Hand-over after the visit to the valve assembler

They build valve bodies on a hand-fed line, and bad connector pins on the electrical module are found only at final test. They want a stand-alone, hand-loaded pin inspection cell beside the line. We would build ten a year. It is a mid-priced machine: cost counts, but a missed pin costs them more.

**The module.** It has a plastic housing, and parts weigh up to 5 kg. Two 8 mm locating holes, 14 deep, sit 128 apart in the underside. At the rear is a base flange 6 thick. Midway between the holes and 50 behind their line stands an upright connector. Its shroud is 37 x 17 inside and 15 deep, with twelve 1 mm pins, 8 high, in two rows at 5.08 pitch. A second upright connector, 114 to the right and 20 behind the line, has four 0.5 mm pins that nothing may touch.

**Find:**
- on the twelve: pins 0.8 mm or more short, pins 0.6 mm or more out of place, and shorts between pins
- on the four: pins out of position

Lint and plastic chips sit in the connectors. They must come out first and must not reach the operator.

**Use.** One standing operator loads at 0.8 to 1.0 m through an opening of at least 550 x 550. Machine time is 15 s at most. Nobody may reach moving parts, and a powered guard may press with no more than 150 N. Trays of modules, 10 kg in all, wait on shelves at the cell.

**Site.** The space is 2.1 m wide, 1.5 m deep and 2.5 m high, with everything fitted. The floor allows 450 kg. The hall is dry, 15 to 35 °C, with three-phase 380 V and air at 5 bar.

**Our side.** We are a small special-machine shop. No mill here takes a plate a metre long, and two fitters assemble everything.

---

The module decides most of this. Twelve pins must be touched, because a short cannot be seen. Four must not be touched, so they have to be looked at. Both connectors face up, so both checks come from above, and so do the operator's hands.

**Keeping the hands and the head apart**

The simplest layout is a fixed nest with the test head above it. The module has to rise 50 mm to clear its tallest guides. With the head's nose 86.5 mm above the connector, that leaves 36.5 mm, which is too tight for hands that lift a 5 kg part. A much longer head stroke would cure that but cost time on every part. I slide the nest instead. It loads 350 mm behind the front face and runs 200 mm back. That one stroke puts the twelve-pin connector under the head and the four-pin one under a camera.

The opening needs a guard. A light curtain stops hands but not blown chips. A hinged door 550 mm wide sweeps the place where the operator stands. A lift door needs only height. The lintel is at 1,480; a 670 mm leaf, 10 mm of clearance and a 40 mm rail bring the tower to 2,200, and the ceiling allows that.

The leaf is two flat-bar stiles, two cross bars and a 4 mm acrylic pane, about 7 kg with its carriages. A rod cylinder of 650 stroke would be over 1,300 long when extended. A rodless one is 850 and fits behind the right door post. At 5 bar its 20 mm bore lifts with 157 N against 69 N of weight. Closing at that pressure would press with 226 N, so a regulator holds the closing air to 2 bar: 63 + 69 = 132 N. Both start buttons must be held until the door is shut, and letting go stops it. A spring-driven bolt catches the raised leaf under its left stile.

That catch does nothing for a shut door, and a switch alone would let a hand force the leaf up against 132 N while nest and head still move. A guard lock on the left post therefore bolts the shut leaf through a coded eye. It holds 1,000 N; a hard lift of 500 N and the cylinder's spare 88 N (157 - 69) make 588 N. The controller draws the bolt only with the nest out, the head up and the clamps open.

**Touching twelve pins, leaving four alone**

A mating socket would push a slightly bent pin straight and pass it. I use a gauge: twelve hardened bushes of 1.6 bore, each with a switching probe behind it. A 1 mm pin can be 0.3 off and still enter. The bushes sit in a milled acetal block, which insulates them from each other. Its nose has 0.1 play a side in the shroud, or 0.14 across the diagonal. Heat adds about 0.02 at the outermost pin (12.7 x 15 K x 0.00011). On nominal sizes, a square-ended pin more than 0.46 off therefore cannot enter.

Height is taken from the shroud's rim. The block lands there 1.5 mm before the head stops. A full pin then moves its probe 4 mm, and the probe closes at 3.5. A pin 0.8 short gives only 3.2, and its channel stays open. The pins are then driven one at a time to find shorts.

The block floats 15 mm upward on two springs and 1 mm to each side on foam rings. The springs give 18 N on a good part (2 x 0.66 N/mm x 13.5 mm) against 12 N from the probes. If the nose lands on the rim, the force rises only to 34 N.

For the four fine pins, a smart camera with a 25 mm lens looks straight down from about 195 mm above the pin tips. Its plate is slotted for height and tilt.

**The nest**

The module sits on three hardened pads, a round pin and a diamond pin. Two blocks and four coned guides bring it within 1 mm first. Two plunger switches feel the plastic housing, and a light beam 1 mm above the connector's rim catches a part that sits high. Two swing clamps hang below the nest plate and pull the rear flange down over the rear pads, with 118 N each (236 mm² x 0.5 MPa).

**Where the accuracy lives**

The table is 1,360 x 1,120, and no mill here takes it. I have it plasma cut from 20 mm 6061, with ground edges and drilled holes, and ask no precision of it. In steel it would weigh 239 kg against 82, which would take the cell over the floor limit. Accuracy sits in a milled bed plate 630 long. Its rail shoulders and the column's dowel holes are cut in one set-up. Two size 15 rails carry the nest, and a dowelled 20 mm column carries the head.

Door, catch, clamps, nest and head need only two end positions, so air cylinders drive them; servo axes would add cost and programming for nothing. Nest and head run against set stops at the measuring end.

- **Nest:** 20 bore, pulling in with 132 N. About 13 kg moving at 0.2 m/s holds 0.3 J, and the cylinder adds 0.9 J over the 7 mm of braking. A small shock absorber rated at 5 J takes both.
- **Head:** 32 bore, 402 N with its regulator wide open and 161 N as set to 2 bar. It runs on two 16 mm shafts in four ball bushings. At full force the column sees 402 N x 0.14 m = 56 N·m, about 11 MPa across the row of bridge screws.

The head's stop bolt stands 70 mm behind the line of push and 38 mm to one side, 80 mm off in all. At 2 bar each bushing then carries about 175 N (161 x 80 / 37 / 2), against a dynamic rating of 774 N. I accept that, because the module fills the space under the line of push.

**Chips, air and wiring**

A nozzle on the head blows the twelve-pin connector clean while a printed nylon hood on the column draws the chips away. The four-pin connector lies 114 to the side, beyond that jet and that mouth. The hood therefore has an arm with a second mouth 20 mm behind it and 25 above its rim, and carries a second nozzle that stands to this connector as the first does to the other. The arm is 12 x 38 inside, 456 mm² beside the main mouth's 1,444, so at most a quarter of the air comes through it. Both nozzles blow before the camera looks. A 0.7 kW side channel blower with a filter does the suction. It stands in the lower bay on four feet of its own, so only its hose and conduit reach the frame.

The nest's two air lines and one sensor lead run in an energy chain; a drilled manifold shares the air between the clamps. The head's lead and nozzle tube roll in upright loops. The door carries only the lock's passive coded eye, so no cable moves with it. The cabinet fills the back of the bay. If air is lost, check valves hold door and head.

**Frame, assembly and service**

At ten a year I build the frame from slotted 6063 profile, sawn, drilled and tapped. There is no welding fixture to pay for, and most panes drop into the slots. Apart from the table, plates are milled or laser cut; panes and the ABS shelf trays are laser cut.

The base goes together first, then blower, air unit and wired cabinet, then the table. At 82 kg the table is too much for two fitters to lift by hand, so a hoist sets it down. Column and head are built on the bench and lowered in on the bed plate. The hood goes on after the head, because its arm crosses in front of a guide shaft. Nest, posts, door, panes and front fittings follow. For service, the rear pane hangs on two keyholes and lifts off by two handles.

**Against the hand-over list**

- **Short pins, 0.8:** nominal sizes leave 0.3 of probe travel in hand. The scatter of the probes' switching point and seating must be added up against it before release.
- **Pins 0.6 out of place:** not shown yet. The gauge refuses from 0.46 on nominal sizes, but tolerances of shroud and bushes, and any chamfer on the pin tips, eat into the 0.14 left. They must be worked out, then tried with master parts; a smaller bore is the remedy.
- **Shorts, and the four fine pins:** to be tested with master parts.
- **Chips:** to be tested at both connectors. Each has its own nozzle and suction mouth; the trial must show whether a quarter of the air or less, drawn in above the rim, is enough at the four-pin one.
- **Part of 5 kg:** met; the pads take 285 N with the clamps on, about 1 MPa in the nest plate (285 x 175 / 4 / 11,250) where 6061-T6 yields at 240.
- **Loading height:** met, 885 mm at the pads (800 to 1,000 asked).
- **Opening:** met, 640 x 650 clear (550 x 550 asked).
- **Machine time, 15 s:** the moves add up to about 10 s (door 4.3, nest 2, head 2, clamps 0.8, catch 0.4, lock 0.2), leaving 5 for blowing, measuring and a throttled door; to be tested.
- **Reach to moving parts:** to be tested. Panes, two-hand start and the guard lock keep hands out; the lock holds 1,000 N against 588 N, until nest and head stand still and the clamps have opened. Should the controller draw the bolt too early, the lock cuts off the valves of nest and head, so the stopping time must be measured. A lift pulls along the post's slot, where only the friction of two M4 screws holds the lock. Each must clamp with 1,960 N (588 / 2 / 0.15). That is 87 MPa under a screw head, and the lock's PBT housing will creep, so a stop pinned to the post above the lock must take the lift. It isn't in the model yet; the mounting is to be pull-tested with it.
- **Guard force:** met for a steady push, 132 N with the regulator at 2 bar; at 2.5 bar it would be 148 N, so the regulator is one that is sealed once set. A moving door hits harder, so the force is checked on each cell and the closing throttled until it stays within 150 N, at some cost in time.
- **Shelves, 10 kg:** met; about 1 MPa in a tray with the load spread over it, 2 with it all in a line along the middle (100 x 275 / 4 / 3,300), and ABS yields near 40.
- **Space:** met, about 1,840 wide with shelves and air hose, 1,295 deep from monitor to hatch handles, 2,210 high, in 2,100 x 1,500 x 2,500.
- **Mass, 450 kg:** estimated at 320 kg. It may come out some tens of kilograms heavier, so it is to be weighed.
- **Hall, 15 to 35 °C:** met for the gauge, as worked above; how warm the closed cabinet gets must still be worked out against its devices' ratings.
- **Supplies:** met for 380 V, at about 1.1 kW, and 5 bar. The 230 V devices also need a neutral in the socket; the buyer has to say whether there is one, and if not, a transformer must be added.
- **Cost:** not costed; the parts list must be priced before release.

One more weak spot remains: the blower has no brake, so its enclosed impeller runs on after a stop. The run-down must be timed, and the wait marked on the casing for whoever opens it.

design.py (build123d, millimetres) builds the pieces and their assembly, and ends with product, the parts list, where each made piece names the folder of its shop programs. Its other words: bodies: what moves as one, the first standing still; joins: how the copies of a body hold; joints: a tree, each at 0 in the pose drawn; stops: copies that meet at the end of a range; springs: their two ends; cables: drawn only; order: each copy with the way it comes from, and how far; show: about six seconds of the product at work; carries: the load of its use; yearly: how many are made in a year; spec: the ratings, loads, sizes and flows of such a product; drives: what moves each axis; tools: tool points with their payload. Part 1 of 6:

FILE: design.py
"""Pin inspection station: profile frame, lift door, sliding nest, probe head and extraction blower."""

import math
from collections import defaultdict

from build123d import *


RIGHT, LEFT, BACK, FRONT, UP, DOWN = (1, 0, 0), (-1, 0, 0), (0, 1, 0), (0, -1, 0), (0, 0, 1), (0, 0, -1)
SIDES = (-1, 1)
ORIGIN = (0, 0, 0)
CUT = Mode.SUBTRACT
STANDING = (Align.CENTER, Align.CENTER, Align.MIN)

# Metric fasteners
PITCH = {2: 0.4, 3: 0.5, 4: 0.7, 5: 0.8, 6: 1, 8: 1.25, 10: 1.5, 12: 1.75}
CLEARANCE = {3: 3.4, 4: 4.5, 5: 5.5, 6: 6.6, 8: 9}
COUNTERBORE = {4: (8, 4.5), 5: (10, 5.5), 6: (11, 7), 8: (14, 9)}  # diameter, depth
CAP_HEAD = {3: (5.5, 2.5), 4: (7, 3), 5: (8.5, 4), 6: (10, 5), 8: (13, 6)}  # ISO 4762: diameter, key
BUTTON_HEAD = {4: (7.6, 2.2, 2.5), 5: (9.5, 2.75, 3), 6: (10.5, 3.3, 4), 8: (14, 4.4, 5)}  # ISO 7380: diameter, height, key
HEXAGON = {6: (10, 3), 8: (13, 4), 10: (16, 5), 12: (18, 6), 4: (7, 3.2), 22: (27, 8)}  # across flats, height: ISO 4035; M4 ISO 4032; M22 a cylinder's nut
BOLT_HEAD, WASHER_T, WAVE_T, COUNTERSINK = 6.4, 1, 0.5, 2.24  # ISO 10642: a head is 2.24 d across
FULL_NUT_M6 = (10, 5.2)  # ISO 4032
G_EIGHTH, G_EIGHTH_PITCH = 9.73, 0.907  # G1/8 air port
C_MOUNT, C_MOUNT_PITCH = 25.4, 0.794  # camera lens thread
G_PIPE, G_PIPE_PITCH = 41.9, 2.309  # G1 1/4 pipe thread

# Slotted profiles: width, slot opening, lip, slot chamber, slot depth, core hole, corner radius
P, SLOT, LIP, _, SLOT_DEPTH, CORE, PROFILE_R = SERIES_40 = 40, 8.2, 4.5, 20, 12.2, 6.8, 3
RACK_P, _, RACK_LIP, *_ = SERIES_30 = 30, 6.2, 2.5, 14, 9, 5, 3
WEB = 1.8  # a slot's slanted wall stands this far from the diagonal
KEY_HOLE = 7  # the hex key reaches each connector screw through it
CORE_THREAD, BOLT_GRIP, RACK_GRIP = 24, 24.5, 19.5

# Frame
WIDTH, DEPTH = 1360, 1120
FLOOR_GAP, TABLE_TOP, SHOULDER, HEIGHT = 100, 730, 1790, 2200
TABLE_T, TABLE_EDGE = 20, 1
OPENING, LINTEL = 640, 1480
TOWER_WIDTH = 940
TOWER_DEPTH = 200
MID_Y, SIDE_POST_Y, INNER_X = 660, 460, 380
BASE_TOP = TABLE_TOP - TABLE_T
LOW_Z, HIGH_Z = FLOOR_GAP + P, BASE_TOP - P  # middles of the base rails
BAY_FLOOR, BAY_ROOF = LOW_Z + P, HIGH_Z - P
SIDE_X, CORNER_X = WIDTH / 2 - P / 2, WIDTH / 2 - P
FRONT_Y, REAR_Y = P / 2, DEPTH - P / 2
JAMB_X, TOWER_X, TOWER_Y = OPENING / 2 + P, TOWER_WIDTH / 2 - P / 2, TOWER_DEPTH - P / 2
SILL_Z, EAVE_Z, CROWN_Z = TABLE_TOP + P / 2, SHOULDER - P / 2, HEIGHT - P / 2
LEG, LONG_RAIL, SIDE_RAIL, BAY_POST = BASE_TOP - FLOOR_GAP, WIDTH - 2 * P, DEPTH - 4 * P, BAY_ROOF - BAY_FLOOR
CORNER_POST, TOWER_POST, SHORT_POST = SHOULDER - TABLE_TOP, HEIGHT - P - TABLE_TOP, HEIGHT - P - SHOULDER
WING, HOOD_SIDE, HOOD_REAR, TOWER_TIE = CORNER_X - JAMB_X - 2 * P, DEPTH - 2 * P, WIDTH - 4 * P, TOWER_DEPTH - 2 * P
CAP_T, ANGLE_T, ANGLE_HOLE = 4, 6, 24
CAP_PEG, CABLE_HOLE = CORE + 0.1, 10
FOOT_D, FOOT_H, FOOT_STUD, FOOT_OFFSET, FOOT_PLATE_T, FOOT_SCREWS = 80, 36, 90, 32, 12, 44
FOOT_XS, LOW_FOOT_STUD = (-602, -55, 602), 45

# Panes: the clear openings that they fill
PANE_T, PANE_GRIP, GASKET_LIP = 5, 9, 2
WING_PANE = (WING, CORNER_POST - 2 * P)
FRONT_PANE = (OPENING, HEIGHT - LINTEL - 2 * P)
SLIT_PANE = (TOWER_X - JAMB_X - 1.5 * P, SHORT_POST)
SIDE_PANE = (HOOD_SIDE, WING_PANE[1])
TOWER_SIDE_PANE = (TOWER_TIE, SHORT_POST)
TOWER_REAR_PANE = (TOWER_WIDTH - 2 * P, SHORT_POST)
PANE_HOLE = 8  # leaves the acrylic room to grow
KEYHOLE_D, KEYHOLE_LIFT, KEYHOLE_Z = 20, 20, 400  # the rear pane hangs on two loosened screws until it is lifted off
HANDLES, HANDLE_SCREWS = [(s * 300, 250) for s in SIDES], 120
ROOF_SCREWS = [(s * SIDE_X, y) for s in SIDES for y in (100, 560, 1020)] + [(0, REAR_Y)]
REAR_SCREWS = [(s * (CORNER_X - P / 2), z) for s in SIDES for z in (-KEYHOLE_Z, 0, KEYHOLE_Z)] + [(0, s * (CORNER_POST - P) / 2) for s in SIDES]
LID_SCREWS = [(s * 250, y) for s in SIDES for y in (FRONT_Y, TOWER_Y)]
NAME_PLATE = (280, 50, 3)

# Side rack
RACK_XS, RACK_YS, RACK_TOP, RACK_SHELF, RACK_FOOT = (-1015, -710), (60, 640), 800, 480, 45
RACK_LEG = RACK_TOP - RACK_P - RACK_FOOT
RACK_SHORT, RACK_LONG = RACK_XS[1] - RACK_XS[0] - RACK_P, RACK_YS[1] - RACK_YS[0] - RACK_P
RACK_TIE_Z, RACK_GAP = HIGH_Z - P / 2, -WIDTH / 2 - RACK_XS[1] - RACK_P / 2
TRAY_T, TRAY_GRIP, CORNER_WALL = 6, 8.5, 5

# Profile rail guides, size 15
RAIL_W, RAIL_PITCH, RAIL_SINK, GUIDE_H, CARRIAGE_HOLES = 15, 60, 5.3, 28, 26

# Cylinders: bore, stroke, body, length, screw spacing, screw, rod, rod's stand-out, rod thread, port, port from the end
HEAD_CYLINDER = (32, 105, 47, 149, 32.5, 6, 12, 7, 8, G_EIGHTH, 8)  # ISO 21287
SHORT_CYLINDER = (20, 20, 36, 57, 22, 4, 10, 6, 6, 5, 6)  # ISO 21287
CLAMP_TIP = 48  # a swing clamp's long rod reaches up through the nest plate
CLAMP_CYLINDER = (*SHORT_CYLINDER[:7], CLAMP_TIP, *SHORT_CYLINDER[8:])
_, HEAD_FULL_STROKE, HEAD_BODY, HEAD_LENGTH, HEAD_SCREWS, _, _, HEAD_TIP, _, _, HEAD_PORT = HEAD_CYLINDER
HEAD_STROKE = 100  # to the stop bolt; the rest of the cylinder's stroke is left for setting it
_, SHORT_STROKE, SHORT_BODY, SHORT_LENGTH, SHORT_SCREWS, _, _, SHORT_TIP, _, _, SHORT_PORT = SHORT_CYLINDER
SHORT_SINK, ROD_ENDS = 5, {10: (9, 12), 12: (10, 14)}  # rod: across its flats, depth of its thread
NEST_STROKE, NEST_BARREL, NEST_CAP_D, NEST_CAP, NEST_NOSE, NEST_TIP = 200, 262, 28, 16, 22, 44  # ISO 6432, nose M22 x 1.5
SWITCH_D, SWITCH_L, SWITCH_SUNK, SWITCH_SCREW_AT = 4, 24, 2.5, (3.15, 0, 8)
COUPLING_L, COUPLING_STUD = 43, 12
FITTING_H, FITTING_REACH, PUSH_IN_H = 12, 20, 16.5
BAR, CATCH_SPRING = 5, 20  # working pressure; newtons of the spring in the catch's cylinder
NOSE_NUT_SINK = 10

# Lift door, drawn raised
DOOR_STROKE, DOOR_WIDTH, DOOR_HEIGHT, DOOR_EDGE = 650, 630, 670, 40
DOOR_PANE_T = 4  # keeps the leaf at 7 kg: its weight and 2 bar on the cylinder close it with 132 N, under the 150 N allowed
DOOR_RAIL, DOOR_RAIL_X, DOOR_RAIL_Z = 1320, JAMB_X - P / 2, 1480
DOOR_Z, DOOR_CARRIAGES = LINTEL + DOOR_HEIGHT / 2, 580
STILE_W, STILE_T, STILE_X, DOOR_BAR_W, DOOR_BAR_T = 70, 8, 325, 30, 15
STILE_Y = P + GUIDE_H
DOOR_BAR_SCREWS, DOOR_PANE_SCREWS, DOOR_EDGE_SCREWS = (-308, -296, 296, 308), (-260, 0, 260), (-200, 200)
DOOR_BARS = DOOR_HEIGHT - DOOR_BAR_W
DRIVE_X, RODLESS_L, RODLESS_W, RODLESS_CAP = JAMB_X + P / 2, 850, 30, 30
RODLESS_SCREWS, RODLESS_PORTS, RODLESS_AXIS, RODLESS_GROOVE = RODLESS_L - 16, RODLESS_L - 42, 13, 23
LINK_T, LINK_SCREWS = 4, 50
SILL_BAR = (636, 30, LINTEL - DOOR_EDGE - DOOR_STROKE - TABLE_TOP)
SILL_SINK = 17
SILL_SCREWS = [(s * 230, P + SILL_BAR[1] / 2) for s in SIDES]
SILL_RAIL_SCREWS = [(x, FRONT_Y) for x, _ in SILL_SCREWS]
CATCH_Y, CATCH_Z, CATCH_XS, CATCH_REACH, CATCH_SCREWS, CATCH_SINK = 72, LINTEL - 12, (-22, 18), 50, 60, 10
BOLT_D, BOLT_L, BOLT_SINK, BOLT_PLAY = 20, 34, 14, 0.1
DOOR_LOCK_Z, LOCK_BOLT_D, ACTUATOR, ACTUATOR_SINK = DOOR_Z - DOOR_STROKE, 8, (40, 12, 72), 7  # the lock's bolt enters the coded actuator's eye when the door is shut

# Bed: the rails' seats and the column's dowel holes are milled in one set-up
BED_W, BED_YS, BED_T, RAIL_SHOULDER = 230, (230, 860), 15, 3
BED_BOLTS = [(s * 72, y) for s in SIDES for y in (260, 460, 660, 840)]
BED_TOP = TABLE_TOP + BED_T
RAIL_Z = BED_TOP - RAIL_SHOULDER
DOWEL_D, DOWEL_L, DOWEL_HOLE = 6, 24, 14
DOWEL_PRESS, DOWEL_PLAY, DOWEL_COLLAR, DOWEL_SINK = 0.02, 0.01, 2, (10, 2.2)  # a relieved dowel: shank p6, head g6

# Nest, drawn at the front
NEST_Y, NEST_RAIL, NEST_RAIL_X, NEST_CARRIAGES = 350, 420, 95, 120
SLIDE_PLATE, NEST_WALL, NEST_PLATE = (250, 190, 12), (250, 68, 15), (300, 200, 15)
SLIDE_Z = RAIL_Z + GUIDE_H
WALL_Z = SLIDE_Z + SLIDE_PLATE[2]
NEST_Z = WALL_Z + NEST_WALL[1]
NEST_TOP = NEST_Z + NEST_PLATE[2]
NEST_BACK = NEST_Y + SLIDE_PLATE[1] / 2
WALL_Y, WALL_SCREW_X = (SLIDE_PLATE[1] - NEST_WALL[2]) / 2, 111
WALL_DOWELS = [(0, WALL_Y), (0, -WALL_Y)]
TIE_D, TIE_L, TIE_TAP, TIE_Z = 12, 2 * WALL_Y - NEST_WALL[2], 14, 826
PULL_Z, NEST_STOP_X = 805, 34  # stop bolt to the left of the cylinder, shock absorber to the right
STRIKER_D, STRIKER_H, STRIKER_SHANK = 16, 5, 8  # DIN 6321
NEST_STOP_Y = NEST_BACK + NEST_STROKE + STRIKER_H
CHAIN_X, CHAIN_W, CHAIN_H, CHAIN_SCREWS = -138, 24, 16, [(-5, -20), (5, -20)]
CHAIN_Y, FIXED_CHAIN_Y = NEST_PLATE[1] / 2, NEST_Y + (NEST_PLATE[1] + NEST_STROKE) / 2
CLAMP_X, CLAMP_Y, CLAMP_Z = 84, 40, NEST_Z - SHORT_LENGTH  # the cylinders hang under the nest plate
FINGER_REACH, FINGER_T, TIP_H, CLAMP_HOLE = 34, 12, 6, 11  # a tip meets the part's flange with 2 mm of stroke left
CLAMPS, SWING, CLAMPED = [(-1, "left clamp"), (1, "right clamp")], 90, 82
SWING_LEAD = SHORT_STROKE * 360 / SWING  # a clamp's cam groove as one helix
ROD_FLATS = (ROD_ENDS[10][0], 3)  # the flats that turn a clamp's arm: across, high
PAD_D, PAD_H, PAD_TAP = 20, 20, 14
PIN_LINE = -30
PADS = [(0, PIN_LINE), *[(s * (CLAMP_X - FINGER_REACH), CLAMP_Y + 4) for s in SIDES]]
LOCATORS = [(s * 64, PIN_LINE) for s in SIDES]
LOCATOR_D, LOCATOR_TIP_D, LOCATOR_BODY, LOCATOR_L, LOCATOR_COLLAR = 12, 8, 33, 44, 16
LOCATOR_NECK_D, LOCATOR_NECK, LOCATOR_LAND, LOCATOR_POINT_D = 7, 4, 0.8, 4  # a tilted part cannot wedge on so short a land
DIAMOND, DIAMOND_L = [(3, 0), (0, 5.2), (-3, 0), (0, -5.2)], 10  # leaves lands 1.5 wide
PRESS, PROBE_PRESS, SLIP, SHAFT_PLAY = 0.035, 0.02, 0.04, 0.01  # on the shafts
PART_W, PART_YS, PART_H, PART_STEP, CONNECTOR_Y = 192, (-44, 8), 70, (22, 58), 20  # step: from this x on the housing is this high
TAIL_W, TAIL_Y, FLANGE_W, FLANGE_T = 76, 55, 124, 6  # the part's rear half carries the connector and the clamping flange
PART_Z, PART_LIFT = NEST_TOP + PAD_H, 80  # lifted so far, it is clear of the nest
SHROUD, SHROUD_WALL, SHROUD_FLOOR = (37, 17, 15), 2.5, PART_H - 3  # the inside of the part's connector
SHROUD_TOP = PART_Z + SHROUD_FLOOR + SHROUD[2]
SIDE_SOCKET_AT, SIDE_SOCKET, FINE_PITCH = (114, -10), (24, 28, 46), 4  # four pins too fine to touch
PART_GUIDE_D, PART_GUIDE_H, PART_GUIDE_CONE, PART_GUIDE_PLAY = 10, 42, 8, 1  # they bring the part within reach of the pins
GUIDE_OFF = PART_GUIDE_D / 2 + PART_GUIDE_PLAY
PART_GUIDES = [(s * x, y) for s in SIDES for x, y in ((PART_W / 2 + GUIDE_OFF, -34), (24, TAIL_Y + GUIDE_OFF))]
NEST_BLOCK, NEST_BLOCK_STEP, NEST_BLOCK_LEAD = (70, 40, 70), (24, 28), 12  # step: deep, down; the lead-in's height
NEST_BLOCKS = [(s * 67, PART_YS[0] - PART_GUIDE_PLAY - NEST_BLOCK[1] / 2) for s in SIDES]
NEST_BLOCK_SCREWS, NEST_BLOCK_DOWELS = ([(s * x, (NEST_BLOCK_STEP[0] - NEST_BLOCK[1]) / 2) for s in SIDES] for x in (10, 25))
SEAT_SENSORS, SEAT_SENSOR_L, SEAT_GAP = [(s * 27, PIN_LINE) for s in SIDES], 45, 1  # on the pin line; they drop out when the part stands 0.5 high
SEAT_PLUNGER_D = 3  # the part's housing is plastic, so the seat sensors feel it by touch
PART_SENSOR = (-10, -70)
NEST_WAY = (21, PART_SENSOR[1])  # hole for its lead
MANIFOLD, MANIFOLD_Y, MANIFOLD_SCREWS = (40, 40, 30), 20, 28
AIR_WAYS, AIR_WAY_D, AIR_WAY_Z, PORT_TAP = 20, 4.2, CLAMP_Z + SHORT_PORT - WALL_Z, 6  # one way closes both clamps, the other opens them
SENSOR_BOX, SENSOR_BOX_SCREWS, SENSOR_PLUG_H = (136, 30, 18), 122, 20
SENSOR_PORTS = [(18 * (k - 2.5), 0) for k in range(6)]
MANIFOLD_HOLES, SENSOR_BOX_HOLES = ([(s * apart / 2, y) for s in SIDES] for apart, y in ((MANIFOLD_SCREWS, MANIFOLD_Y), (SENSOR_BOX_SCREWS, PIN_LINE)))

# Column and head, drawn raised
HEAD_Y = NEST_Y + NEST_STROKE + CONNECTOR_Y
COLUMN_Y, COLUMN_W, COLUMN_T, COLUMN_TOP = 700, 120, 20, 1450
COLUMN_Z, COLUMN_BACK = BED_TOP, COLUMN_Y + COLUMN_T
FOOT_DOWELS = [(s * 50, COLUMN_Y + COLUMN_T / 2) for s in SIDES]
RIB_T, RIB_X, RIB_FOOT, RIB_TIP, RIB_H = 15, 50, 130, 30, 440
RIB_SCREW_ZS, RIB_SCREW_YS = (790, 870, 970, 1060, 1150), (770, 825)
BRIDGE_Z, BRIDGE_T, BRIDGE_W, BRIDGE_NOSE = 1210, 25, COLUMN_W, 40
HOLDER_Z, HOLDER_DEPTH, HOLDER_CORNER, ARM_SCREW_X, ARM_DOWEL_X = 900, 74, 8, 14, 48
CHEEK, CHEEK_T, CHEEK_X, CHEEK_SCREWS = 95, 12, 49, (48, 75)
SHAFT_D, SHAFT_X, SHAFT_Y, SHAFT_SEAT = 16, 32, 670, 8
SHAFT_L = BRIDGE_Z + SHAFT_SEAT - HOLDER_Z
BUSH_D, BUSH_L = 28, 37  # LM16UU
BUSH_BLOCK = (110, 45, 2 * BUSH_L + 0.2)
BLOCK_SCREWS, BLOCK_DOWELS, RETAINER_T = 22, [(-48, -15), (48, 15)], 3
MOVING_Z, MOVING_T, MOVING_NOSE = 1105, 15, 30
MOVING_TOP = MOVING_Z + MOVING_T
RAM, RAM_WINDOW, RAM_FLOOR, RAM_WEB = (BUSH_BLOCK[0], 50, 84), 34, 10, 13  # the head body
RAM_SEAT = BRIDGE_Z + BRIDGE_T - HEAD_TIP - COUPLING_L - MOVING_TOP  # the coupling stands on the web, where a spanner reaches it
RAM_SCREWS, RAM_DOWELS, RAM_POCKET, RAM_WELL = [(s * 47, -s * 18) for s in SIDES], [(s * 47, s * 18) for s in SIDES], (34, 7), 20
STOP_X, STOP_Y = 38, 640
NOZZLE_AT = (46, 40)
HEAD_CLIP = (-BUSH_BLOCK[0] / 2, HEAD_Y + 36, MOVING_Z + MOVING_T / 2)
LEAD_CLIP, TUBE_CLIP = [(s * COLUMN_W / 2, COLUMN_Y + COLUMN_T / 2, 995) for s in SIDES]  # below the lowered head: lead and tube roll in upright loops
SUCTION_Z, SPIGOT_D, HOSE_D, HOSE_BORE, HOSE_HOLE, HOSE_AT = 975, 32, 38, 30, 44, (-50, 900)
SUCTION_SCREWS = [(s * 14, SUCTION_Z - 35) for s in SIDES]
SHAFT_TAP, END_CHAMFER = 17, 1

# Probe block and its board
PIN_PITCH, PIN_D, PIN_H = 5.08, 1, 8
PINS = [((i - 2.5) * PIN_PITCH, s * PIN_PITCH / 2) for i in range(6) for s in SIDES]
GAUGE_D, GAUGE_BUSH_D, GAUGE_BUSH_L = 1.6, 4, 6  # DIN 179: a pin more than 0.3 off its place cannot enter
BUSH_PRESS = 0.03  # the bought bush is n6, so its seat takes an undersize reamer and still grips when the acetal is warm
GAUGE_SEAT_D = GAUGE_BUSH_D - BUSH_PRESS
NOSE_PLAY, LEAD_IN, LEAD_IN_ANGLE = 0.1, 2, 30  # the shroud centres the nose
PROBE_FLANGE, PROBE_NOSE = (88, 40, 14), (SHROUD[0] - 2 * NOSE_PLAY, SHROUD[1] - 2 * NOSE_PLAY, 12)
OVERTRAVEL = 1.5  # the flange lands on the shroud's rim this far before the head stops, so pin heights are taken from the rim
PROBE_H, PROBE_TOP = PROBE_FLANGE[2] + PROBE_NOSE[2], SHROUD_TOP + HEAD_STROKE - OVERTRAVEL + PROBE_FLANGE[2]
PIN_ENTRY = PROBE_NOSE[2] + PIN_H - SHROUD[2]  # 1 of gauge, then 4 of probe travel; a probe switches at 3.5, so a pin 0.5 short stays open
PROBE_D, PROBE_SLEEVE, TAIL_REACH = 2.5, PROBE_H - GAUGE_BUSH_L, 3.5
TAILS = [(x, y + math.copysign(TAIL_REACH, y)) for x, y in PINS]
FLOAT, SIDE_FLOAT, FLOAT_X = 15, 1, 32  # a nose that lands on the rim takes 13.5 of the float
FLOAT_BUSH_D, FLOAT_BUSH_L, FLOAT_FLANGE_D, FLOAT_FLANGE, FLOAT_SCREWS, FLOAT_SINK = 15, 24, 32, 5, 24 / math.sqrt(2), 3.1  # LMF8UU
FLOAT_TOP = MOVING_TOP + FLOAT_FLANGE
SPRING_D, SPRING_WIRE, SPRING_COILS, SPRING_FREE, SPRING_FITTED = 14, 1, 6, 40, 28  # the pair gives 18 N against the probes' 12, 24 N on a bent pin, 34 N on the rim
SPRING_SEAT = FLOAT_TOP - FLOAT_BUSH_L - SPRING_FITTED
FLOAT_ROD_D, FLOAT_ROD_L, FLOAT_TAP = 8, FLOAT_BUSH_L + SPRING_FITTED, 14
FLOAT_WEB, FLOAT_HOLE, WEB_PLAY = 6, 13, 0.1  # the block's web slides sideways between a sleeve's flange and a washer
SLEEVE_Z, SLEEVE_NECK_D, SLEEVE_D, SLEEVE_COLLAR_D, SLEEVE_COLLAR = PROBE_TOP - PROBE_FLANGE[2], 7, 16, 11, SPRING_FITTED - FLOAT
SLEEVE_L = SPRING_SEAT + SLEEVE_COLLAR - SLEEVE_Z
BOARD_W, BOARD_YS, BOARD_T, SOCKET_Y, PROBE_HOLE, TAIL_HOLE = 40, (-46, 20), 1.6, -39.5, 2.7, 0.9
BOARD_SCREWS = [(s * 16, t * 14) for s in SIDES for t in SIDES]
SOCKET_PINS = [(2 * k - 13, SOCKET_Y) for k in range(14)]

# Camera beam and the sensors on the table
BEAM_L, BEAM_Z = 400, 1310
CAMERA_X, CAMERA_Y = SIDE_SOCKET_AT[0], NEST_Y + NEST_STROKE + SIDE_SOCKET_AT[1]  # the nest brings the side connector onto the camera's axis
SIDE_NOZZLE = (CAMERA_X + NOZZLE_AT[0], CAMERA_Y + NOZZLE_AT[1], PART_Z + SIDE_SOCKET[2] + MOVING_TOP - SHROUD_TOP)  # stands to the side connector as the head's nozzle does to the other
SIDE_DUCT_XS, SIDE_MOUTH, SIDE_ARM_YS, NOZZLE_EAR = (96, 134), -126, (-85, -69), 6  # the hood's arm, from the column's face: behind the lowered nozzle, before the shock absorber
CAMERA_Z, CAMERA_OUT, CAMERA_PLATE_W, CAMERA_PLATE_T, CAMERA_PLATE_Z = 1197, 40, 70, 5, 1120
CAMERA_ARM = COLUMN_BACK - CAMERA_PLATE_T - CAMERA_OUT - CAMERA_Y
CAMERA_SCREWS, CAMERA_LIFT, CAMERA_TILT = 24, 12, 10  # slots let it be set this far up or down, and tilted to either side
SHELF_X, SHELF_DROP, SHELF_W, SHELF_DEPTH, SHELF_T, SHELF_SCREWS, IONISER_X = 152, 82, 150, 76, 4, (-25, -55), 78
IONISER, IONISER_SCREWS = (72, 60, 62), 36
LENS_SEAT, LIGHT_SEAT, LIGHT_THREAD = (0, 0, -25), (0, 0, -78), 30.5  # filter thread M30.5 x 0.5
GAUGE_AT = (32, 1405)
REGULATOR_HOLES, REGULATOR_W, REGULATOR_T = [(-14, -44), (14, -44)], 42, 32
GAUGE_SCREWS = [(GAUGE_AT[0] + x, GAUGE_AT[1] + z) for x, z in REGULATOR_HOLES]
SENSOR_POST, SENSOR_POST_X, POST_WALL = (60, 80, 214), 282, 3
POST_END_T, POST_SPIGOT, POST_PLAY, POST_TIES, POST_TIE_L, POST_TIE_IN = 6, 8, 0.3, 52, 250, 16
POST_TOP = TABLE_TOP + SENSOR_POST[2] + 2 * POST_END_T
POST_TIE_HOLES = [(s * SENSOR_POST_X, NEST_Y + CONNECTOR_Y + t * POST_TIES / 2) for s in SIDES for t in SIDES]
BEAM_HEAD_D, BEAM_HEAD_Z, BEAM_STUD, BEAM_D = 26, POST_TOP + HEXAGON[8][1] + 1, 18, 3
BEAM_H = SHROUD_TOP + 1 + BEAM_D / 2 - BEAM_HEAD_Z  # the beam clears a seated part's connector by 1
STAND_AT, STAND_ROD_D, STAND_ROD_L = (-520, 890), 16, 340
READER_TURN = -35  # toward the nest
STAND_SCREWS = [(STAND_AT[0] + s * 28, STAND_AT[1]) for s in SIDES]

# Blower
BLOWER_AT, CASING_D, MOTOR_D = (-160, 260, 248), 286, 124
PORT_X, PORT_Y, PORT_Z, BLOWER_FOOT_Z = -235, 57, -110, -155
BLOWER_MOUNTS = [(x, s * 112) for x in (-200, -100) for s in SIDES]
RIM_SCREWS = [(150 * math.sin(k * math.tau / 7), 150 * math.cos(k * math.tau / 7)) for k in range(7)]
MOUNT_D, MOUNT_H = 30, 20
STAND_PLATE, STAND_X, STAND_FEET = (320, 270, 10), -340, (262, 190)
ELBOW_RUN, ELBOW_RISE, PIPE_IN, TEE_H, FILTER_D, FILTER_H, FILTER_INLET = 110, 110, 15, 100, 160, 170, 70
PIPE_X, PIPE_TOP, BOX_TOP = BLOWER_AT[0] + PORT_X - ELBOW_RUN, BLOWER_AT[2] + PORT_Z + ELBOW_RISE - PIPE_IN, 116
FILTER_TURN, HOSE_BEND = -36, 60  # the filter's inlet points to the right front, where the hose rises
CONDUIT_D, CONDUIT_BORE, CONDUIT_THREAD, CONDUIT_IN = 34, 26, 32, 10  # M32 x 1.5
CONDUIT_PORT, CONDUIT_X, CONDUIT_CLIP, CONDUIT_DROP = (-150, 0, BOX_TOP - 28), -264, (-330, MID_Y, BAY_ROOF), 30

# Air unit and valves
AIR_XS, AIR_Y, AIR_Z, AIR_STRIP_T, AIR_KNEES = (68, 332), 120, 445, 6, (190, 270)
VALVES_AT, VALVE_PITCH = (500, 760), 20
VALVE_SCREWS = [(VALVES_AT[0], VALVES_AT[1] + s * 95) for s in SIDES]
AIR_WAY = (565, 600)
AIR_X, AIR_ROW, AIR_AXIS, AIR_MODULES, COIL_PLUG = sum(AIR_XS) / 2, 236, 30, (-93, -42, 26, 90), 42
AIR_END_T, AIR_ELBOW = 8, (36, 24)
AIR_INLET = (AIR_X - AIR_ROW / 2 - AIR_END_T, AIR_Y - AIR_AXIS, AIR_Z)
VALVES_W, VALVE_PORTS = 70, (14, 34)
PACK_X, PACK_L, PACK_SCREWS, PACK_PLUG, COUPLER_SCREWS = 455, 140, 162, (45, 20, 36), (-5, 19)

# Cabinet
CABINET, CABINET_Y, CABINET_T, COVER_T, COVER_RIM = (1100, 170, 380), 900, 2, 1.5, 24
CABINET_SCREWS = [(s * 480, y) for s in SIDES for y in (CABINET_Y + 20, CABINET_Y + 110)]
COVER_SCREW_XS, COVER_SCREW_Z, CABINET_LIP = (-450, 0, 450), 20 - CABINET[2] / 2, 30
COVER_PLAY, SEAM_GAP, SEAL_T, SEAL_W = 1, 0.2, 2, 14  # the seal is 3 thick; the lip's clinch nuts stop the cover at 2
COVER_Y = CABINET_Y + CABINET[1] + SEAL_T
DIN_L, DIN_ZS, DIN_SCREW_XS, DUCT_Z = 1040, (280, 470), (-510, 0, 510), 385
WAY_XS, WAY_Y, WAY, ENTRY_H = (-380, 300), 940, (220, 26), 4  # cable entries in cabinet and table
DIN_H, DUCT, DUCT_SCREW_XS, COVER_SCREW_Y = 7.5, (900, 60, 40), (-410, 410), CABINET[1] - 11
TABLE_DUCT, TABLE_DUCT_X, TABLE_DUCT_Y, TABLE_DUCT_HOLES = (680, 40, 40), 615, 540, (-310, 310)
TABLE_DUCT_SCREWS = [(s * TABLE_DUCT_X, TABLE_DUCT_Y + y) for s in SIDES for y in TABLE_DUCT_HOLES]
CLIP_EYE, CLIP_T, CLIP_ZS = (11.5, 0, 4.5), 2, {-1: (920, 1180), 1: (920, 1180, 1560)}
STOP_CLIPS = [(WIDTH / 2, FRONT_Y, z) for z in (1100, 800)]
CLINCH_HOLE = 5.4
BREAKER_X, CONTACTOR_X, SUPPLY_X, CONTROLLER_X, TESTER_X = -400, -300, -160, 180, 340
STOP_RELAY_X, DOOR_RELAY_X, HAND_RELAY_X = RELAY_XS = -100, -40, 40
CABINET_Z, UNIT_H, TERMINAL_H, MAINS_D = BAY_FLOOR + CABINET[2] / 2, 90, 50, 13
GLAND_AT, PLUG_AT = (-470, 975), (330, 1040, 32)
MAIN_BOX, MAIN_SWITCH_Z, MAIN_SCREWS, MAIN_GLANDS, MAIN_GLAND_L = (120, 80, 70), 1200, 96, 40, 25  # outside the left rear post, within the 0.6 to 1.9 m of IEC 60204-1
MAINS_CLAMP_ZS, MAINS_CLAMP_H, MAINS_PAIR = (960, 560, 300), 15, 24
CABINET_EARTH, TABLE_EARTH = (-525, CABINET_Y + CABINET_T, 420), (-530, 990, BASE_TOP)
COVER_EARTH, FRAME_EARTH = (-500, COVER_Y, 420), (-530, DEPTH - P, HIGH_Z - P / 2)
MAINS_EARTH, LUG_T, LUG_END = (-525, CABINET_Y + CABINET_T, 205), 0.8, (20, 0, 2.5)

# Front fittings
MONITOR, MONITOR_AT, VESA, MONITOR_ARM_T = (390, 55, 290), (-623, -75, 1505), 75, 5
STOP_BOX, STOP_Z, STOP_GLAND, MONITOR_LEAD_Z = (68, 53), 1268, 14, 1420
RESET_BOX, RESET_Z, RESET_SCREWS = (64, 40, 48), 1395, 50  # behind the monitor's lower edge
STOP_SCREWS, READER_SCREWS, LIGHT_SCREWS, LIGHT_WAY = [(-P / 2, 27), (P / 2, -27)], 48, (-36, -62), (CORNER_X - P / 2, 100)
START_Z, START_W, START_REACH, START_APRON, START_T = 826, 62, 62, 52, 3
START_Y, START_SCREW_Z, SCREEN, CRADLE_SCREWS = -33, 30, (320, 228), (-10, 70)
LIGHT_D, LIGHT_POLE, LIGHT_BASE, LENS_H, LENS_PITCH = 68, 62, 72, 42, 58
LEDGE_XS, LEDGE_APRON_X, LEDGE_Z, LEDGE_DEPTH, LEDGE_APRON, LEDGE_T = (520, 753), 692, 706, 110, 42, 3
LEDGE_SCREW_XS, CRADLE_AT, GUN_AT = (550, 620), (552, -62), (724, -45)
CRADLE_H, GUN_DROP, COUPLER_Z = 36, 135, 600
GUN_HEAD_AT, GUN_HEAD_R, GUN_TIP_R, GUN_NOSE, GUN_SLANT, GUN_TURN = (20, 12, 34), 22, 9, 62, 22, 30  # its nose points down to the left front
COIL_TUBE, COIL_R, COIL_PITCH, COIL_START, COIL_END, COIL_TURN_Z = 8, 29, 21, (790, -55, 380), (722, 25, 535), 230

TABLE_SCREWS = [(x, y) for x in (-500, 0, 500) for y in (FRONT_Y, REAR_Y)] + [(s * x, y) for s in SIDES for x, y in ((SIDE_X, 560), (200, MID_Y))]
ANGLES = [(s * x, y, way) for s in SIDES for x, y, way in ((DRIVE_X, P, 1), (CORNER_X - P / 2, P, 1), (CORNER_X - P / 2, DEPTH - P, -1))]


# ---------------------------------------------------------------- features


def span(size, middle=0):
    return middle - size / 2, middle + size / 2


def grid(across, along, x=0, y=0):
    return [(x + s * across / 2, y + t * along / 2) for s in SIDES for t in SIDES]


def level(points, z):
    return [(x, y, z) for x, y in points]


def upright(points, y):
    return [(x, y, z) for x, z in points]


def shifted(point, way, distance):
    return tuple(p + w * distance for p, w in zip(point, way))


def against(way):
    return tuple(-w for w in way)


def aim(point, way, x_way=None):
    """A place whose z axis points along way."""
    return Plane(point, x_dir=x_way or (UP if way[2] == 0 else RIGHT), z_dir=way).location


def block(xs, ys, zs, mode=Mode.ADD, r=0, along=Axis.Z):
    """A box between three pairs of limits, its edges along one axis rounded by r."""
    box = Solid.make_box(*(abs(b - a) for a, b in (xs, ys, zs)), Plane((min(xs), min(ys), min(zs))))
    add(box.fillet(r, box.edges().filter_by(along)) if r else box, mode=mode)


def boss(d, length, way, *starts, mode=Mode.ADD):
    with Locations(*[aim(start, way) for start in starts]):
        Cylinder(d / 2, length, align=STANDING, mode=mode)


def holes(d, depth, way, mouths):
    if mouths:
        boss(d, depth, way, *mouths, mode=CUT)


def sunk_holes(m, depth, way, mouths, sunk=None):
    """Counterbored clearance holes for cap screws."""
    holes(CLEARANCE[m], depth, way, mouths)
    holes(COUNTERBORE[m][0], sunk or COUNTERBORE[m][1], way, mouths)


def countersunk_holes(m, depth, way, mouths):
    holes(CLEARANCE[m], depth, way, mouths)
    with Locations(*[aim(mouth, way) for mouth in mouths]):
        Cone(COUNTERSINK * m / 2, 0, COUNTERSINK * m / 2, align=STANDING, mode=CUT)


def dowel_holes(depth, way, mouths):
    """Reamed holes for the heads of a round and a relieved dowel, with room for the second one's collar."""
    holes(DOWEL_D, depth, way, mouths)
    holes(*DOWEL_SINK, way, mouths[1:])


def hexagon(flats, length, way, start, mode=Mode.ADD):
    with BuildSketch(Plane(aim(start, way))) as outline:
        RegularPolygon(flats / 2, 6, major_radius=False)
    extrude(outline.sketch, length, dir=way, mode=mode)


def prism(corners, thickness, plane=Plane.XY, r=0, mode=Mode.ADD):
    with BuildSketch(plane) as outline:
        Polygon(*corners, align=None)
        if r:
            fillet(outline.vertices(), r)
    extrude(outline.sketch, thickness, dir=plane.z_dir, mode=mode)


def turned(corners, axis=Axis.Z, r=0, mode=Mode.ADD):
    """A body of revolution: corners are (radius, z) about Z, or (x, radius) about X."""
    with BuildSketch(Plane.XZ) as outline:
        Polygon(*corners, align=None)
        if r:
            fillet([v for v in outline.vertices() if (v.X if axis == Axis.Z else v.Y) > 0.01], r)
    revolve(outline.sketch.faces(), axis, mode=mode)


def folded(line, t, xs, plane=Plane.YZ):
    """Sheet of thickness t along a middle line of (y, z) corners, bent with an inside radius of t."""
    with BuildSketch(plane.offset(xs[0])) as section:
        with BuildLine():
            FilletPolyline(*line, radius=1.5 * t)
        trace(line_width=t)
    extrude(section.sketch, xs[1] - xs[0], dir=plane.z_dir)


def two_arcs(start, leaving, end, arriving):
    """Two tangent arcs between two points with their directions."""
    chord, ways, spread = end - start, leaving + arriving, 2 - 2 * leaving.dot(arriving)
    reach = (math.sqrt(chord.dot(ways) ** 2 + spread * chord.dot(chord)) - chord.dot(ways)) / spread
    middle = (start + end + (leaving - arriving) * reach) / 2
    add([Edge.make_tangent_arc(start, leaving, middle), Edge.make_tangent_arc(end, -arriving, middle)])


def pipe(corners, bend, d, bore=0):
    with BuildLine() as path:
        FilletPolyline(*corners, radius=bend)
    with BuildSketch(Plane(corners[0], z_dir=Vector(corners[1]) - Vector(corners[0]))) as ring:
        Circle(d / 2)
        if bore:
            Circle(bore / 2, mode=CUT)
    sweep(ring.sketch, path.wire())


# ---------------------------------------------------------------- standard parts


def make_cap_screw(m, length):
    head, key = CAP_HEAD[m]
    with BuildPart() as screw:
        turned([(0, -length), (m / 2, -length), (m / 2, 0), (head / 2, 0), (head / 2, m), (0, m)])
        hexagon(key, m / 2, DOWN, (0, 0, m), CUT)
    return screw.part


def make_button_screw(m, length):
    head, height, key = BUTTON_HEAD[m]
    with BuildPart() as screw:
        turned([(0, -length), (m / 2, -length), (m / 2, 0), (head / 2, 0), (head / 2, height / 4), (0.7 * key, height), (0, height)])
        hexagon(key, 0.6 * height, DOWN, (0, 0, height), CUT)
    return screw.part


def make_countersunk_screw(m, length):
    r = COUNTERSINK * m / 2
    with BuildPart() as screw:
        turned([(0, -length), (m / 2, -length), (m / 2, m / 2 - r), (r, 0), (0, 0)])
        hexagon(BUTTON_HEAD[m][2], 3, DOWN, ORIGIN, CUT)
    return screw.part


def make_set_screw(m, length):
    with BuildPart() as screw:  # ISO 4026
        turned([(0, -length), (0.375 * m, -length), (m / 2, m / 8 - length), (m / 2, 0), (0, 0)])
        hexagon(0.45 * m, m, DOWN, ORIGIN, CUT)
    return screw.part


def make_stop_bolt(length):
    with BuildPart() as bolt:  # ISO 4017 M10
        boss(10, length, DOWN, ORIGIN)
        hexagon(HEXAGON[10][0], BOLT_HEAD, UP, ORIGIN)
    return bolt.part


def make_nut(m, sizes=None):
    with BuildPart() as nut:
        hexagon(*(sizes or HEXAGON[m]), UP, ORIGIN)
        Hole(m / 2)
    return nut.part


def make_threaded_rod(m, length):
    with BuildPart() as rod:
        boss(m, length, DOWN, ORIGIN)
    return rod.part


def ring(d, bore, length):
    with BuildPart() as sleeve:
        Cylinder(d / 2, length, align=STANDING)
        Hole(bore / 2)
    return sleeve.part


def make_washer(m):
    return ring(3 * m, m + 0.3, WASHER_T)  # ISO 7093


def make_wave_washer():
    return ring(9, 4.3, WAVE_T)  # DIN 137, M4, drawn as pressed flat


def make_clinch_stud(m, length):
    with BuildPart() as bolt:  # its flush head, sunk in the sheet, is left off
        boss(m, length, UP, ORIGIN)
    return bolt.part


def make_clinch_nut():
    with BuildPart() as nut:
        turned([(2, -0.9), (CLINCH_HOLE / 2, -0.9), (CLINCH_HOLE / 2, 0), (3.95, 0), (3.95, 2), (2, 2)])
    return nut.part


def make_dowel(d, length):
    with BuildPart() as dowel:
        Cylinder(d / 2, length, align=STANDING)
        chamfer(dowel.edges().filter_by(GeomType.CIRCLE), 0.6)
    return dowel.part


def make_relieved_dowel(d, length):
    with BuildPart() as dowel:  # its diamond head forgives the spacing of two reamed holes along x; its collar is shut in between the two plates
        shank, collar, head, seat = (d + DOWEL_PRESS) / 2, d / 2 + 1, (d - DOWEL_PLAY) / 2, length / 2
        turned([(0, 0), (shank - 0.3, 0), (shank, 1), (shank, seat), (collar, seat), (collar, seat + DOWEL_COLLAR), (head, seat + DOWEL_COLLAR), (head, length - 1), (head - 0.6, length), (0, length)])
        for s in SIDES:
            prism([(s * d / 6, -d / 2), (s * 0.4 * d, 0), (s * d / 6, d / 2), (s * d, d / 2), (s * d, -d / 2)], length, Plane.XY.offset(seat + DOWEL_COLLAR), mode=CUT)
    return dowel.part


def make_slot_nut(m):
    half = [(3.9, 1.2), (3.9, 0), (6.75, 0), (6.75, -4), (4.35, -6.4)]
    with BuildPart() as nut:
        prism(half + [(-y, z) for y, z in reversed(half)], 22, Plane.YZ.offset(-8))
        Hole(m / 2)
        with Locations((11.6, 0, -5.9)):
            Sphere(1.75)  # sprung against the slot's floor: the nut stays where it is set
    return nut.part


# ---------------------------------------------------------------- frame


def cores(cells):
    return (-P / 2, P / 2) if cells == 2 else (0,)


def profile_section(cells, series):
    width, slot, lip, chamber, depth, core, radius = series
    face, floor = width / 2, width / 2 - depth
    half = [(floor - WEB, floor), (chamber / 2, chamber / 2 + WEB), (chamber / 2, face - lip), (slot / 2, face - lip), (slot / 2, face)]
    with BuildSketch() as section:
        RectangleRounded(cells * width, width, radius)
        slots = [Location((x, 0), turn) for x in cores(cells) for turn in (0, 180)]
        with Locations(*slots, Location((cores(cells)[0], 0), 90), Location((cores(cells)[-1], 0), -90)):
            Polygon(*half, *[(-x, y) for x, y in reversed(half)], align=None, mode=CUT)
        with Locations(*[(x, 0) for x in cores(cells)]):
            Circle(core / 2, mode=CUT)
        void = face - chamber / 2 - 4.4
        with GridLocations(cells * width - void - 4.4, width - void - 4.4, 2, 2):
            Rectangle(void, void, mode=CUT)
        if cells == 2:
            side = [(7.8, -17.2), (7.8, -10.6), (12.2, -6), (12.2, 6), (7.8, 10.6), (7.8, 17.2)]
            Polygon(*side, *[(-x, -y) for x, y in side], align=None, mode=CUT)
    return section.sketch


def profile(length, cells=1, tapped=(0, 1), keys_x=(), keys_y=(), bolts_x=(), series=SERIES_40):
    """A cut length along z. tapped: the ends whose cores are tapped; keys: key holes along x (z) and along y (x, z); bolts: counterbored holes."""
    width, m, key, grip = (P, 8, KEY_HOLE, BOLT_GRIP) if series == SERIES_40 else (RACK_P, 6, 5.5, RACK_GRIP)
    with BuildPart() as bar:
        extrude(profile_section(cells, series), length)
        for end in tapped:
            holes(m, CORE_THREAD, DOWN if end else UP, [(x, 0, end * length) for x in cores(cells)])
        holes(key, cells * width, LEFT, [(cells * width / 2, 0, z) for z in keys_x])
        holes(key, width, FRONT, [(x, width / 2, z) for x, z in keys_y])
        sunk_holes(m, width, LEFT, [(width / 2, 0, z) for z in bolts_x], width - grip)
    return bar.part


def make_leg():
    heights = [z + c - FLOOR_GAP for z in (LOW_Z, HIGH_Z) for c in cores(2)]
    return profile(LEG, 2, (), heights, [(-P / 2, z) for z in heights])


def make_long_rail():
    return profile(LONG_RAIL, 2, keys_x=[LONG_RAIL / 2])


def make_side_rail():
    return profile(SIDE_RAIL, 2, keys_x=[SIDE_POST_Y - 2 * P], keys_y=[(x, MID_Y - 2 * P) for x in cores(2)] + [(P / 2, y - 2 * P) for _, y in CABINET_SCREWS[:2]])


def make_bay_post():
    return profile(BAY_POST)


def make_inner_post():
    return profile(LEG, tapped=(), bolts_x=[1.5 * P, LEG - 1.5 * P])


def make_cabinet_rail():
    return profile(LONG_RAIL)


def corner_post(*cable_heights):
    heights = [P / 2, CORNER_POST - P / 2]
    with BuildPart() as post:
        add(profile(CORNER_POST, 2, (), heights, [(P / 2, z) for z in heights]))
        holes(CABLE_HOLE, P, FRONT, [(0, P / 2, z - TABLE_TOP) for z in cable_heights])
    return post.part


def make_corner_post():
    return corner_post()


def make_monitor_post():
    return corner_post(STOP_Z, RESET_Z, MONITOR_LEAD_Z)


def make_tower_post():
    return profile(TOWER_POST, 2, (1,), [z - TABLE_TOP for z in (SILL_Z, LINTEL + P / 2, EAVE_Z)])


def make_short_post():
    return profile(SHORT_POST)


def make_wing_rail():
    post = TOWER_X - JAMB_X - P
    return profile(WING, keys_x=[post], keys_y=[(0, post)])


def make_opening_rail():
    return profile(OPENING)


def make_sill_rail():
    return profile(OPENING, tapped=(), bolts_x=[OPENING / 2 + x for x, _ in SILL_RAIL_SCREWS])  # screwed to the table from above


def make_hood_side_rail():
    return profile(HOOD_SIDE, keys_y=[(0, TOWER_Y - P)])


def make_hood_rear_rail():
    return profile(HOOD_REAR)


def make_roof_rail():
    posts = span(2 * TOWER_X, LONG_RAIL / 2)
    return profile(LONG_RAIL, keys_x=posts, keys_y=[(0, z) for z in posts])


def make_tower_tie():
    return profile(TOWER_TIE)


def crown_rail(jambs):
    ends = span(2 * TOWER_X, TOWER_WIDTH / 2)
    return profile(TOWER_WIDTH, tapped=(), keys_y=[(0, z) for z in ends], bolts_x=[*ends, *jambs])


def make_front_crown_rail():
    return crown_rail([TOWER_WIDTH / 2 + s * JAMB_X + c for s in SIDES for c in cores(2)])


def make_rear_crown_rail():
    return crown_rail([])


def make_slot_strip(length):
    half = [(SLOT / 2, 0), (SLOT / 2, -LIP), (SLOT / 2 + 0.4, -LIP), (SLOT / 2 - 0.2, -LIP - 2), (SLOT / 2 - 0.8, -LIP - 2), (SLOT / 2 - 0.8, -1)]
    with BuildPart() as strip:
        prism(half + [(-y, z) for y, z in reversed(half)], length, Plane.YZ)
    return strip.part


def end_cap(cells):
    with BuildPart() as cap:
        block(span(cells * P), span(P), (0, CAP_T), r=PROFILE_R)
        boss(CAP_PEG, 10, DOWN, *[(x, 0, 0) for x in cores(cells)])
    return cap.part


def make_rail_cap():
    return end_cap(1)


def make_post_cap():
    return end_cap(2)


def make_cable_bush(hole, length):
    r = hole / 2
    with BuildPart() as bush:
        turned([(r - 1.5, 1.5), (r + 2, 1.5), (r + 2, 0), (r + 0.2, 0), (r + 0.2, -length), (r - 1.5, -length)])
    return bush.part


def make_angle_bracket():
    with BuildPart() as angle:
        prism([(0, 0), (P, 0), (P, ANGLE_T), (ANGLE_T, P), (0, P)], 36, Plane.YZ.offset(-18))
        block(span(28), (ANGLE_T, P), (ANGLE_T, P), CUT)
        holes(CLEARANCE[8], ANGLE_T, UP, [(0, ANGLE_HOLE, 0)])
        holes(CLEARANCE[8], ANGLE_T, BACK, [(0, 0, ANGLE_HOLE)])
    return angle.part


def make_foot_plate():
    with BuildPart() as plate:
        block(span(FOOT_SCREWS + 28), (-P / 2 + 2, FOOT_OFFSET + 20), (0, FOOT_PLATE_T), r=6)
        holes(CLEARANCE[8], FOOT_PLATE_T, UP, [(x, 0, 0) for x in span(FOOT_SCREWS)])
        holes(12, FOOT_PLATE_T, UP, [(0, FOOT_OFFSET, 0)])
    return plate.part


def make_foot_base():
    with BuildPart() as base:
        turned([(0, 0), (FOOT_D / 2, 0), (FOOT_D / 2, 12), (FOOT_D / 2 - 12, 23), (14, FOOT_H - 8), (0, FOOT_H - 8)], r=3)
        holes(16, 14, DOWN, [(0, 0, FOOT_H - 8)])
    return base.part


def make_foot_stud(length):
    with BuildPart() as stud:
        boss(16, 14, DOWN, (0, 0, FOOT_H - 8))  # ball joint
        hexagon(17, 8, DOWN, (0, 0, FOOT_H))
        boss(12, length, UP, (0, 0, FOOT_H))
    return stud.part


def rail_holes(length, every=1):
    count = int(length // RAIL_PITCH)
    return [(k - (count - 1) / 2) * RAIL_PITCH for k in range(0, count, every)]


def chain_screws(mouth_y):
    return [(CHAIN_X + x, mouth_y + y) for x, y in CHAIN_SCREWS]


def make_table():
    with BuildPart() as table:
        block(span(WIDTH), (0, DEPTH), (0, TABLE_T))
        chamfer(table.edges().filter_by(Plane.XY), TABLE_EDGE)
        block(span(WIDTH), (0, DEPTH), (0, TABLE_T), Mode.INTERSECT, r=PROFILE_R)
        for x in WAY_XS:
            block(span(WAY[0], x), span(WAY[1], WAY_Y), (0, TABLE_T), CUT, r=8)
        holes(HOSE_HOLE, TABLE_T, UP, level([HOSE_AT, AIR_WAY], 0))
        countersunk_holes(8, TABLE_T, DOWN, level(TABLE_SCREWS, TABLE_T))
        holes(8, TABLE_T, UP, level(BED_BOLTS + SILL_RAIL_SCREWS + [(x, y + way * ANGLE_HOLE) for x, y, way in ANGLES], 0))
        holes(6, TABLE_T, UP, level(SILL_SCREWS + STAND_SCREWS + VALVE_SCREWS + POST_TIE_HOLES, 0))
        holes(4, 14, DOWN, level(TABLE_DUCT_SCREWS + chain_screws(FIXED_CHAIN_Y), TABLE_T))
        holes(4, 14, UP, [(*TABLE_EARTH[:2], 0)])
    return table.part


def notch_corners(opening):
    """Where the slots do not meet at the corners of an opening."""
    for x, y in grid(*opening):
        block((x, 2 * x), (y, 2 * y), span(SLOT), CUT)

def pane(opening, notched=False):
    with BuildPart() as sheet:
        block(*(span(size + 2 * PANE_GRIP) for size in opening), span(PANE_T), r=2)
        if notched:
            notch_corners(opening)
    return sheet.part


def gasket(opening, notched=False):
    """A rubber channel laid round a pane's edge; its lips are drawn as squeezed in the slot"""
    with BuildPart() as channel:
        block(*(span(size + 2 * SLOT_DEPTH) for size in opening), span(SLOT))
        block(*(span(size - 2 * GASKET_LIP) for size in opening), span(SLOT), CUT)
        block(*(span(size + 2 * PANE_GRIP) for size in opening), span(PANE_T), CUT)
        if notched:
            notch_corners(opening)
    return channel.part


def make_wing_pane():
    return pane(WING_PANE)


def make_front_pane():
    return pane(FRONT_PANE)


def make_slit_pane():
    return pane(SLIT_PANE)


def make_side_pane():
    return pane(SIDE_PANE)


def handle_screws():
    return [(u, z) for x, z in HANDLES for u in span(HANDLE_SCREWS, x)]


def make_rear_pane():
    with BuildPart() as hatch:  # screwed on from outside: the way to the valves and the nest cylinder
        block(span(HOOD_REAR + 2 * P), span(CORNER_POST), (0, PANE_T), r=2)
        holes(PANE_HOLE, PANE_T, UP, level(REAR_SCREWS + handle_screws(), 0))
        for x in span(2 * CORNER_X - P):
            block(span(PANE_HOLE, x), (KEYHOLE_Z - KEYHOLE_LIFT, KEYHOLE_Z), (0, PANE_T), CUT)
            holes(KEYHOLE_D, PANE_T, UP, [(x, KEYHOLE_Z - KEYHOLE_LIFT, 0)])
    return hatch.part


def make_hatch_handle():
    with BuildPart() as handle:
        block(span(HANDLE_SCREWS + 20), span(20), (0, 40), r=9)
        fillet(handle.edges().group_by(Axis.Z)[-1], 4)
        block(span(HANDLE_SCREWS - 20), span(20), (-10, 28), CUT, r=8, along=Axis.Y)
        holes(6, 12, UP, [(x, 0, 0) for x in span(HANDLE_SCREWS)])
    return handle.part


def make_tower_side_pane():
    return pane(TOWER_SIDE_PANE, notched=True)


def make_tower_rear_pane():
    return pane(TOWER_REAR_PANE)


def make_roof_pane():
    lap = [(TOWER_WIDTH / 2 - P - 2, y) for y in (TOWER_Y + 7, TOWER_DEPTH + 2)]  # rests on the roof rail
    half = [*lap, (TOWER_WIDTH / 2 + 2, TOWER_DEPTH + 2), (TOWER_WIDTH / 2 + 2, P + 12), (WIDTH / 2, P + 12), (WIDTH / 2, DEPTH - P - 2), (HOOD_REAR / 2 - 2, DEPTH - P - 2), (HOOD_REAR / 2 - 2, DEPTH)]
    with BuildPart() as roof:
        prism(half + [(-x, y) for x, y in reversed(half)], PANE_T, r=2)
        holes(PANE_HOLE, PANE_T, UP, level(ROOF_SCREWS, 0))
        holes(CABLE_HOLE, PANE_T, UP, level([LIGHT_WAY], 0))
    return roof.part


def make_tower_roof_pane():
    with BuildPart() as roof:
        block(span(TOWER_WIDTH), (6, TOWER_DEPTH), (0, PANE_T), r=2)
        holes(PANE_HOLE, PANE_T, UP, level(LID_SCREWS, 0))
    return roof.part


def make_name_plate():
    with BuildPart() as plate:
        block(span(NAME_PLATE[0]), span(NAME_PLATE[1]), (0, NAME_PLATE[2]), r=2)
    return plate.part


# ---------------------------------------------------------------- side rack


def make_rack_leg():
    shelf = RACK_SHELF - RACK_FOOT
    return profile(RACK_LEG, keys_x=[shelf], keys_y=[(0, shelf)], bolts_x=[RACK_TIE_Z - RACK_FOOT], series=SERIES_30)


def make_rack_short_rail():
    return profile(RACK_SHORT, series=SERIES_30)


def make_rack_long_rail():
    return profile(RACK_LONG, series=SERIES_30)


def make_rack_tray():
    with BuildPart() as tray:
        with BuildSketch():
            Rectangle(RACK_SHORT + 2 * TRAY_GRIP, RACK_LONG - 1)
            Rectangle(RACK_SHORT - 1, RACK_LONG + 2 * TRAY_GRIP)
        extrude(amount=TRAY_T / 2, both=True)
    return tray.part


def make_rack_corner():
    """Three-way cube: screws leave through its +x, +y and -z walls."""
    with BuildPart() as cube:
        Box(RACK_P, RACK_P, RACK_P)
        fillet(cube.edges(), 2)
        for way in (RIGHT, BACK, DOWN):
            holes(CLEARANCE[6], RACK_P, way, [ORIGIN])
            holes(12, RACK_P - CORNER_WALL, way, [shifted(ORIGIN, way, -RACK_P / 2)])
    return cube.part


def make_rack_foot():
    with BuildPart() as foot:
        turned([(0, 0), (20, 0), (20, 5), (7, 14), (3, 14), (3, RACK_FOOT + 18), (0, RACK_FOOT + 18)])
        hexagon(10, 6, UP, (0, 0, 14))
    return foot.part


def make_rack_cap():
    with BuildPart() as cap:
        block(span(RACK_P), span(RACK_P), (0, CAP_T), r=PROFILE_R)
        Hole(CLEARANCE[6] / 2)
    return cap.part


def make_rack_spacer():
    return ring(20, CLEARANCE[6], RACK_GAP)


# ---------------------------------------------------------------- guides and cylinders


def rail_section(play):
    side, waist, top = RAIL_W / 2 + play, 5.5 + play, RAIL_W + play
    half = [(side, 0), (side, 6.8), (waist, 8.7), (waist, 10.2), (side, 12), (side, top)]
    return half + [(-y, z) for y, z in reversed(half)]


def make_guide_rail(length):
    with BuildPart() as rail:
        prism(rail_section(0), length, Plane.YZ.offset(-length / 2))
        sunk_holes(4, RAIL_W, DOWN, [(x, 0, RAIL_W) for x in rail_holes(length)], RAIL_SINK)
    return rail.part


def make_carriage():
    with BuildPart() as carriage:
        block(span(39.4), span(34), (4.3, GUIDE_H))
        block(span(61.4), span(33), (4.3, GUIDE_H - 1.2))
        prism(rail_section(0.05), 70, Plane.YZ.offset(-35), mode=CUT)
        holes(4, 5.5, DOWN, level(grid(CARRIAGE_HOLES, CARRIAGE_HOLES), GUIDE_H))
    return carriage.part


def switch_groove(face_x, y, zs):
    middle = face_x - math.copysign(SWITCH_SUNK, face_x)
    holes(SWITCH_D, zs[1] - zs[0], UP, [(middle, y, zs[0])])
    block((middle, face_x), span(3, y), zs, CUT)


def make_cylinder_switch():
    with BuildPart() as switch:
        Cylinder(SWITCH_D / 2, SWITCH_L)
        block((0, SWITCH_SUNK + 1), span(2.8), span(SWITCH_L))
        holes(2, 2 * SWITCH_D, LEFT, [shifted(SWITCH_SCREW_AT, RIGHT, 1)])
    return switch.part
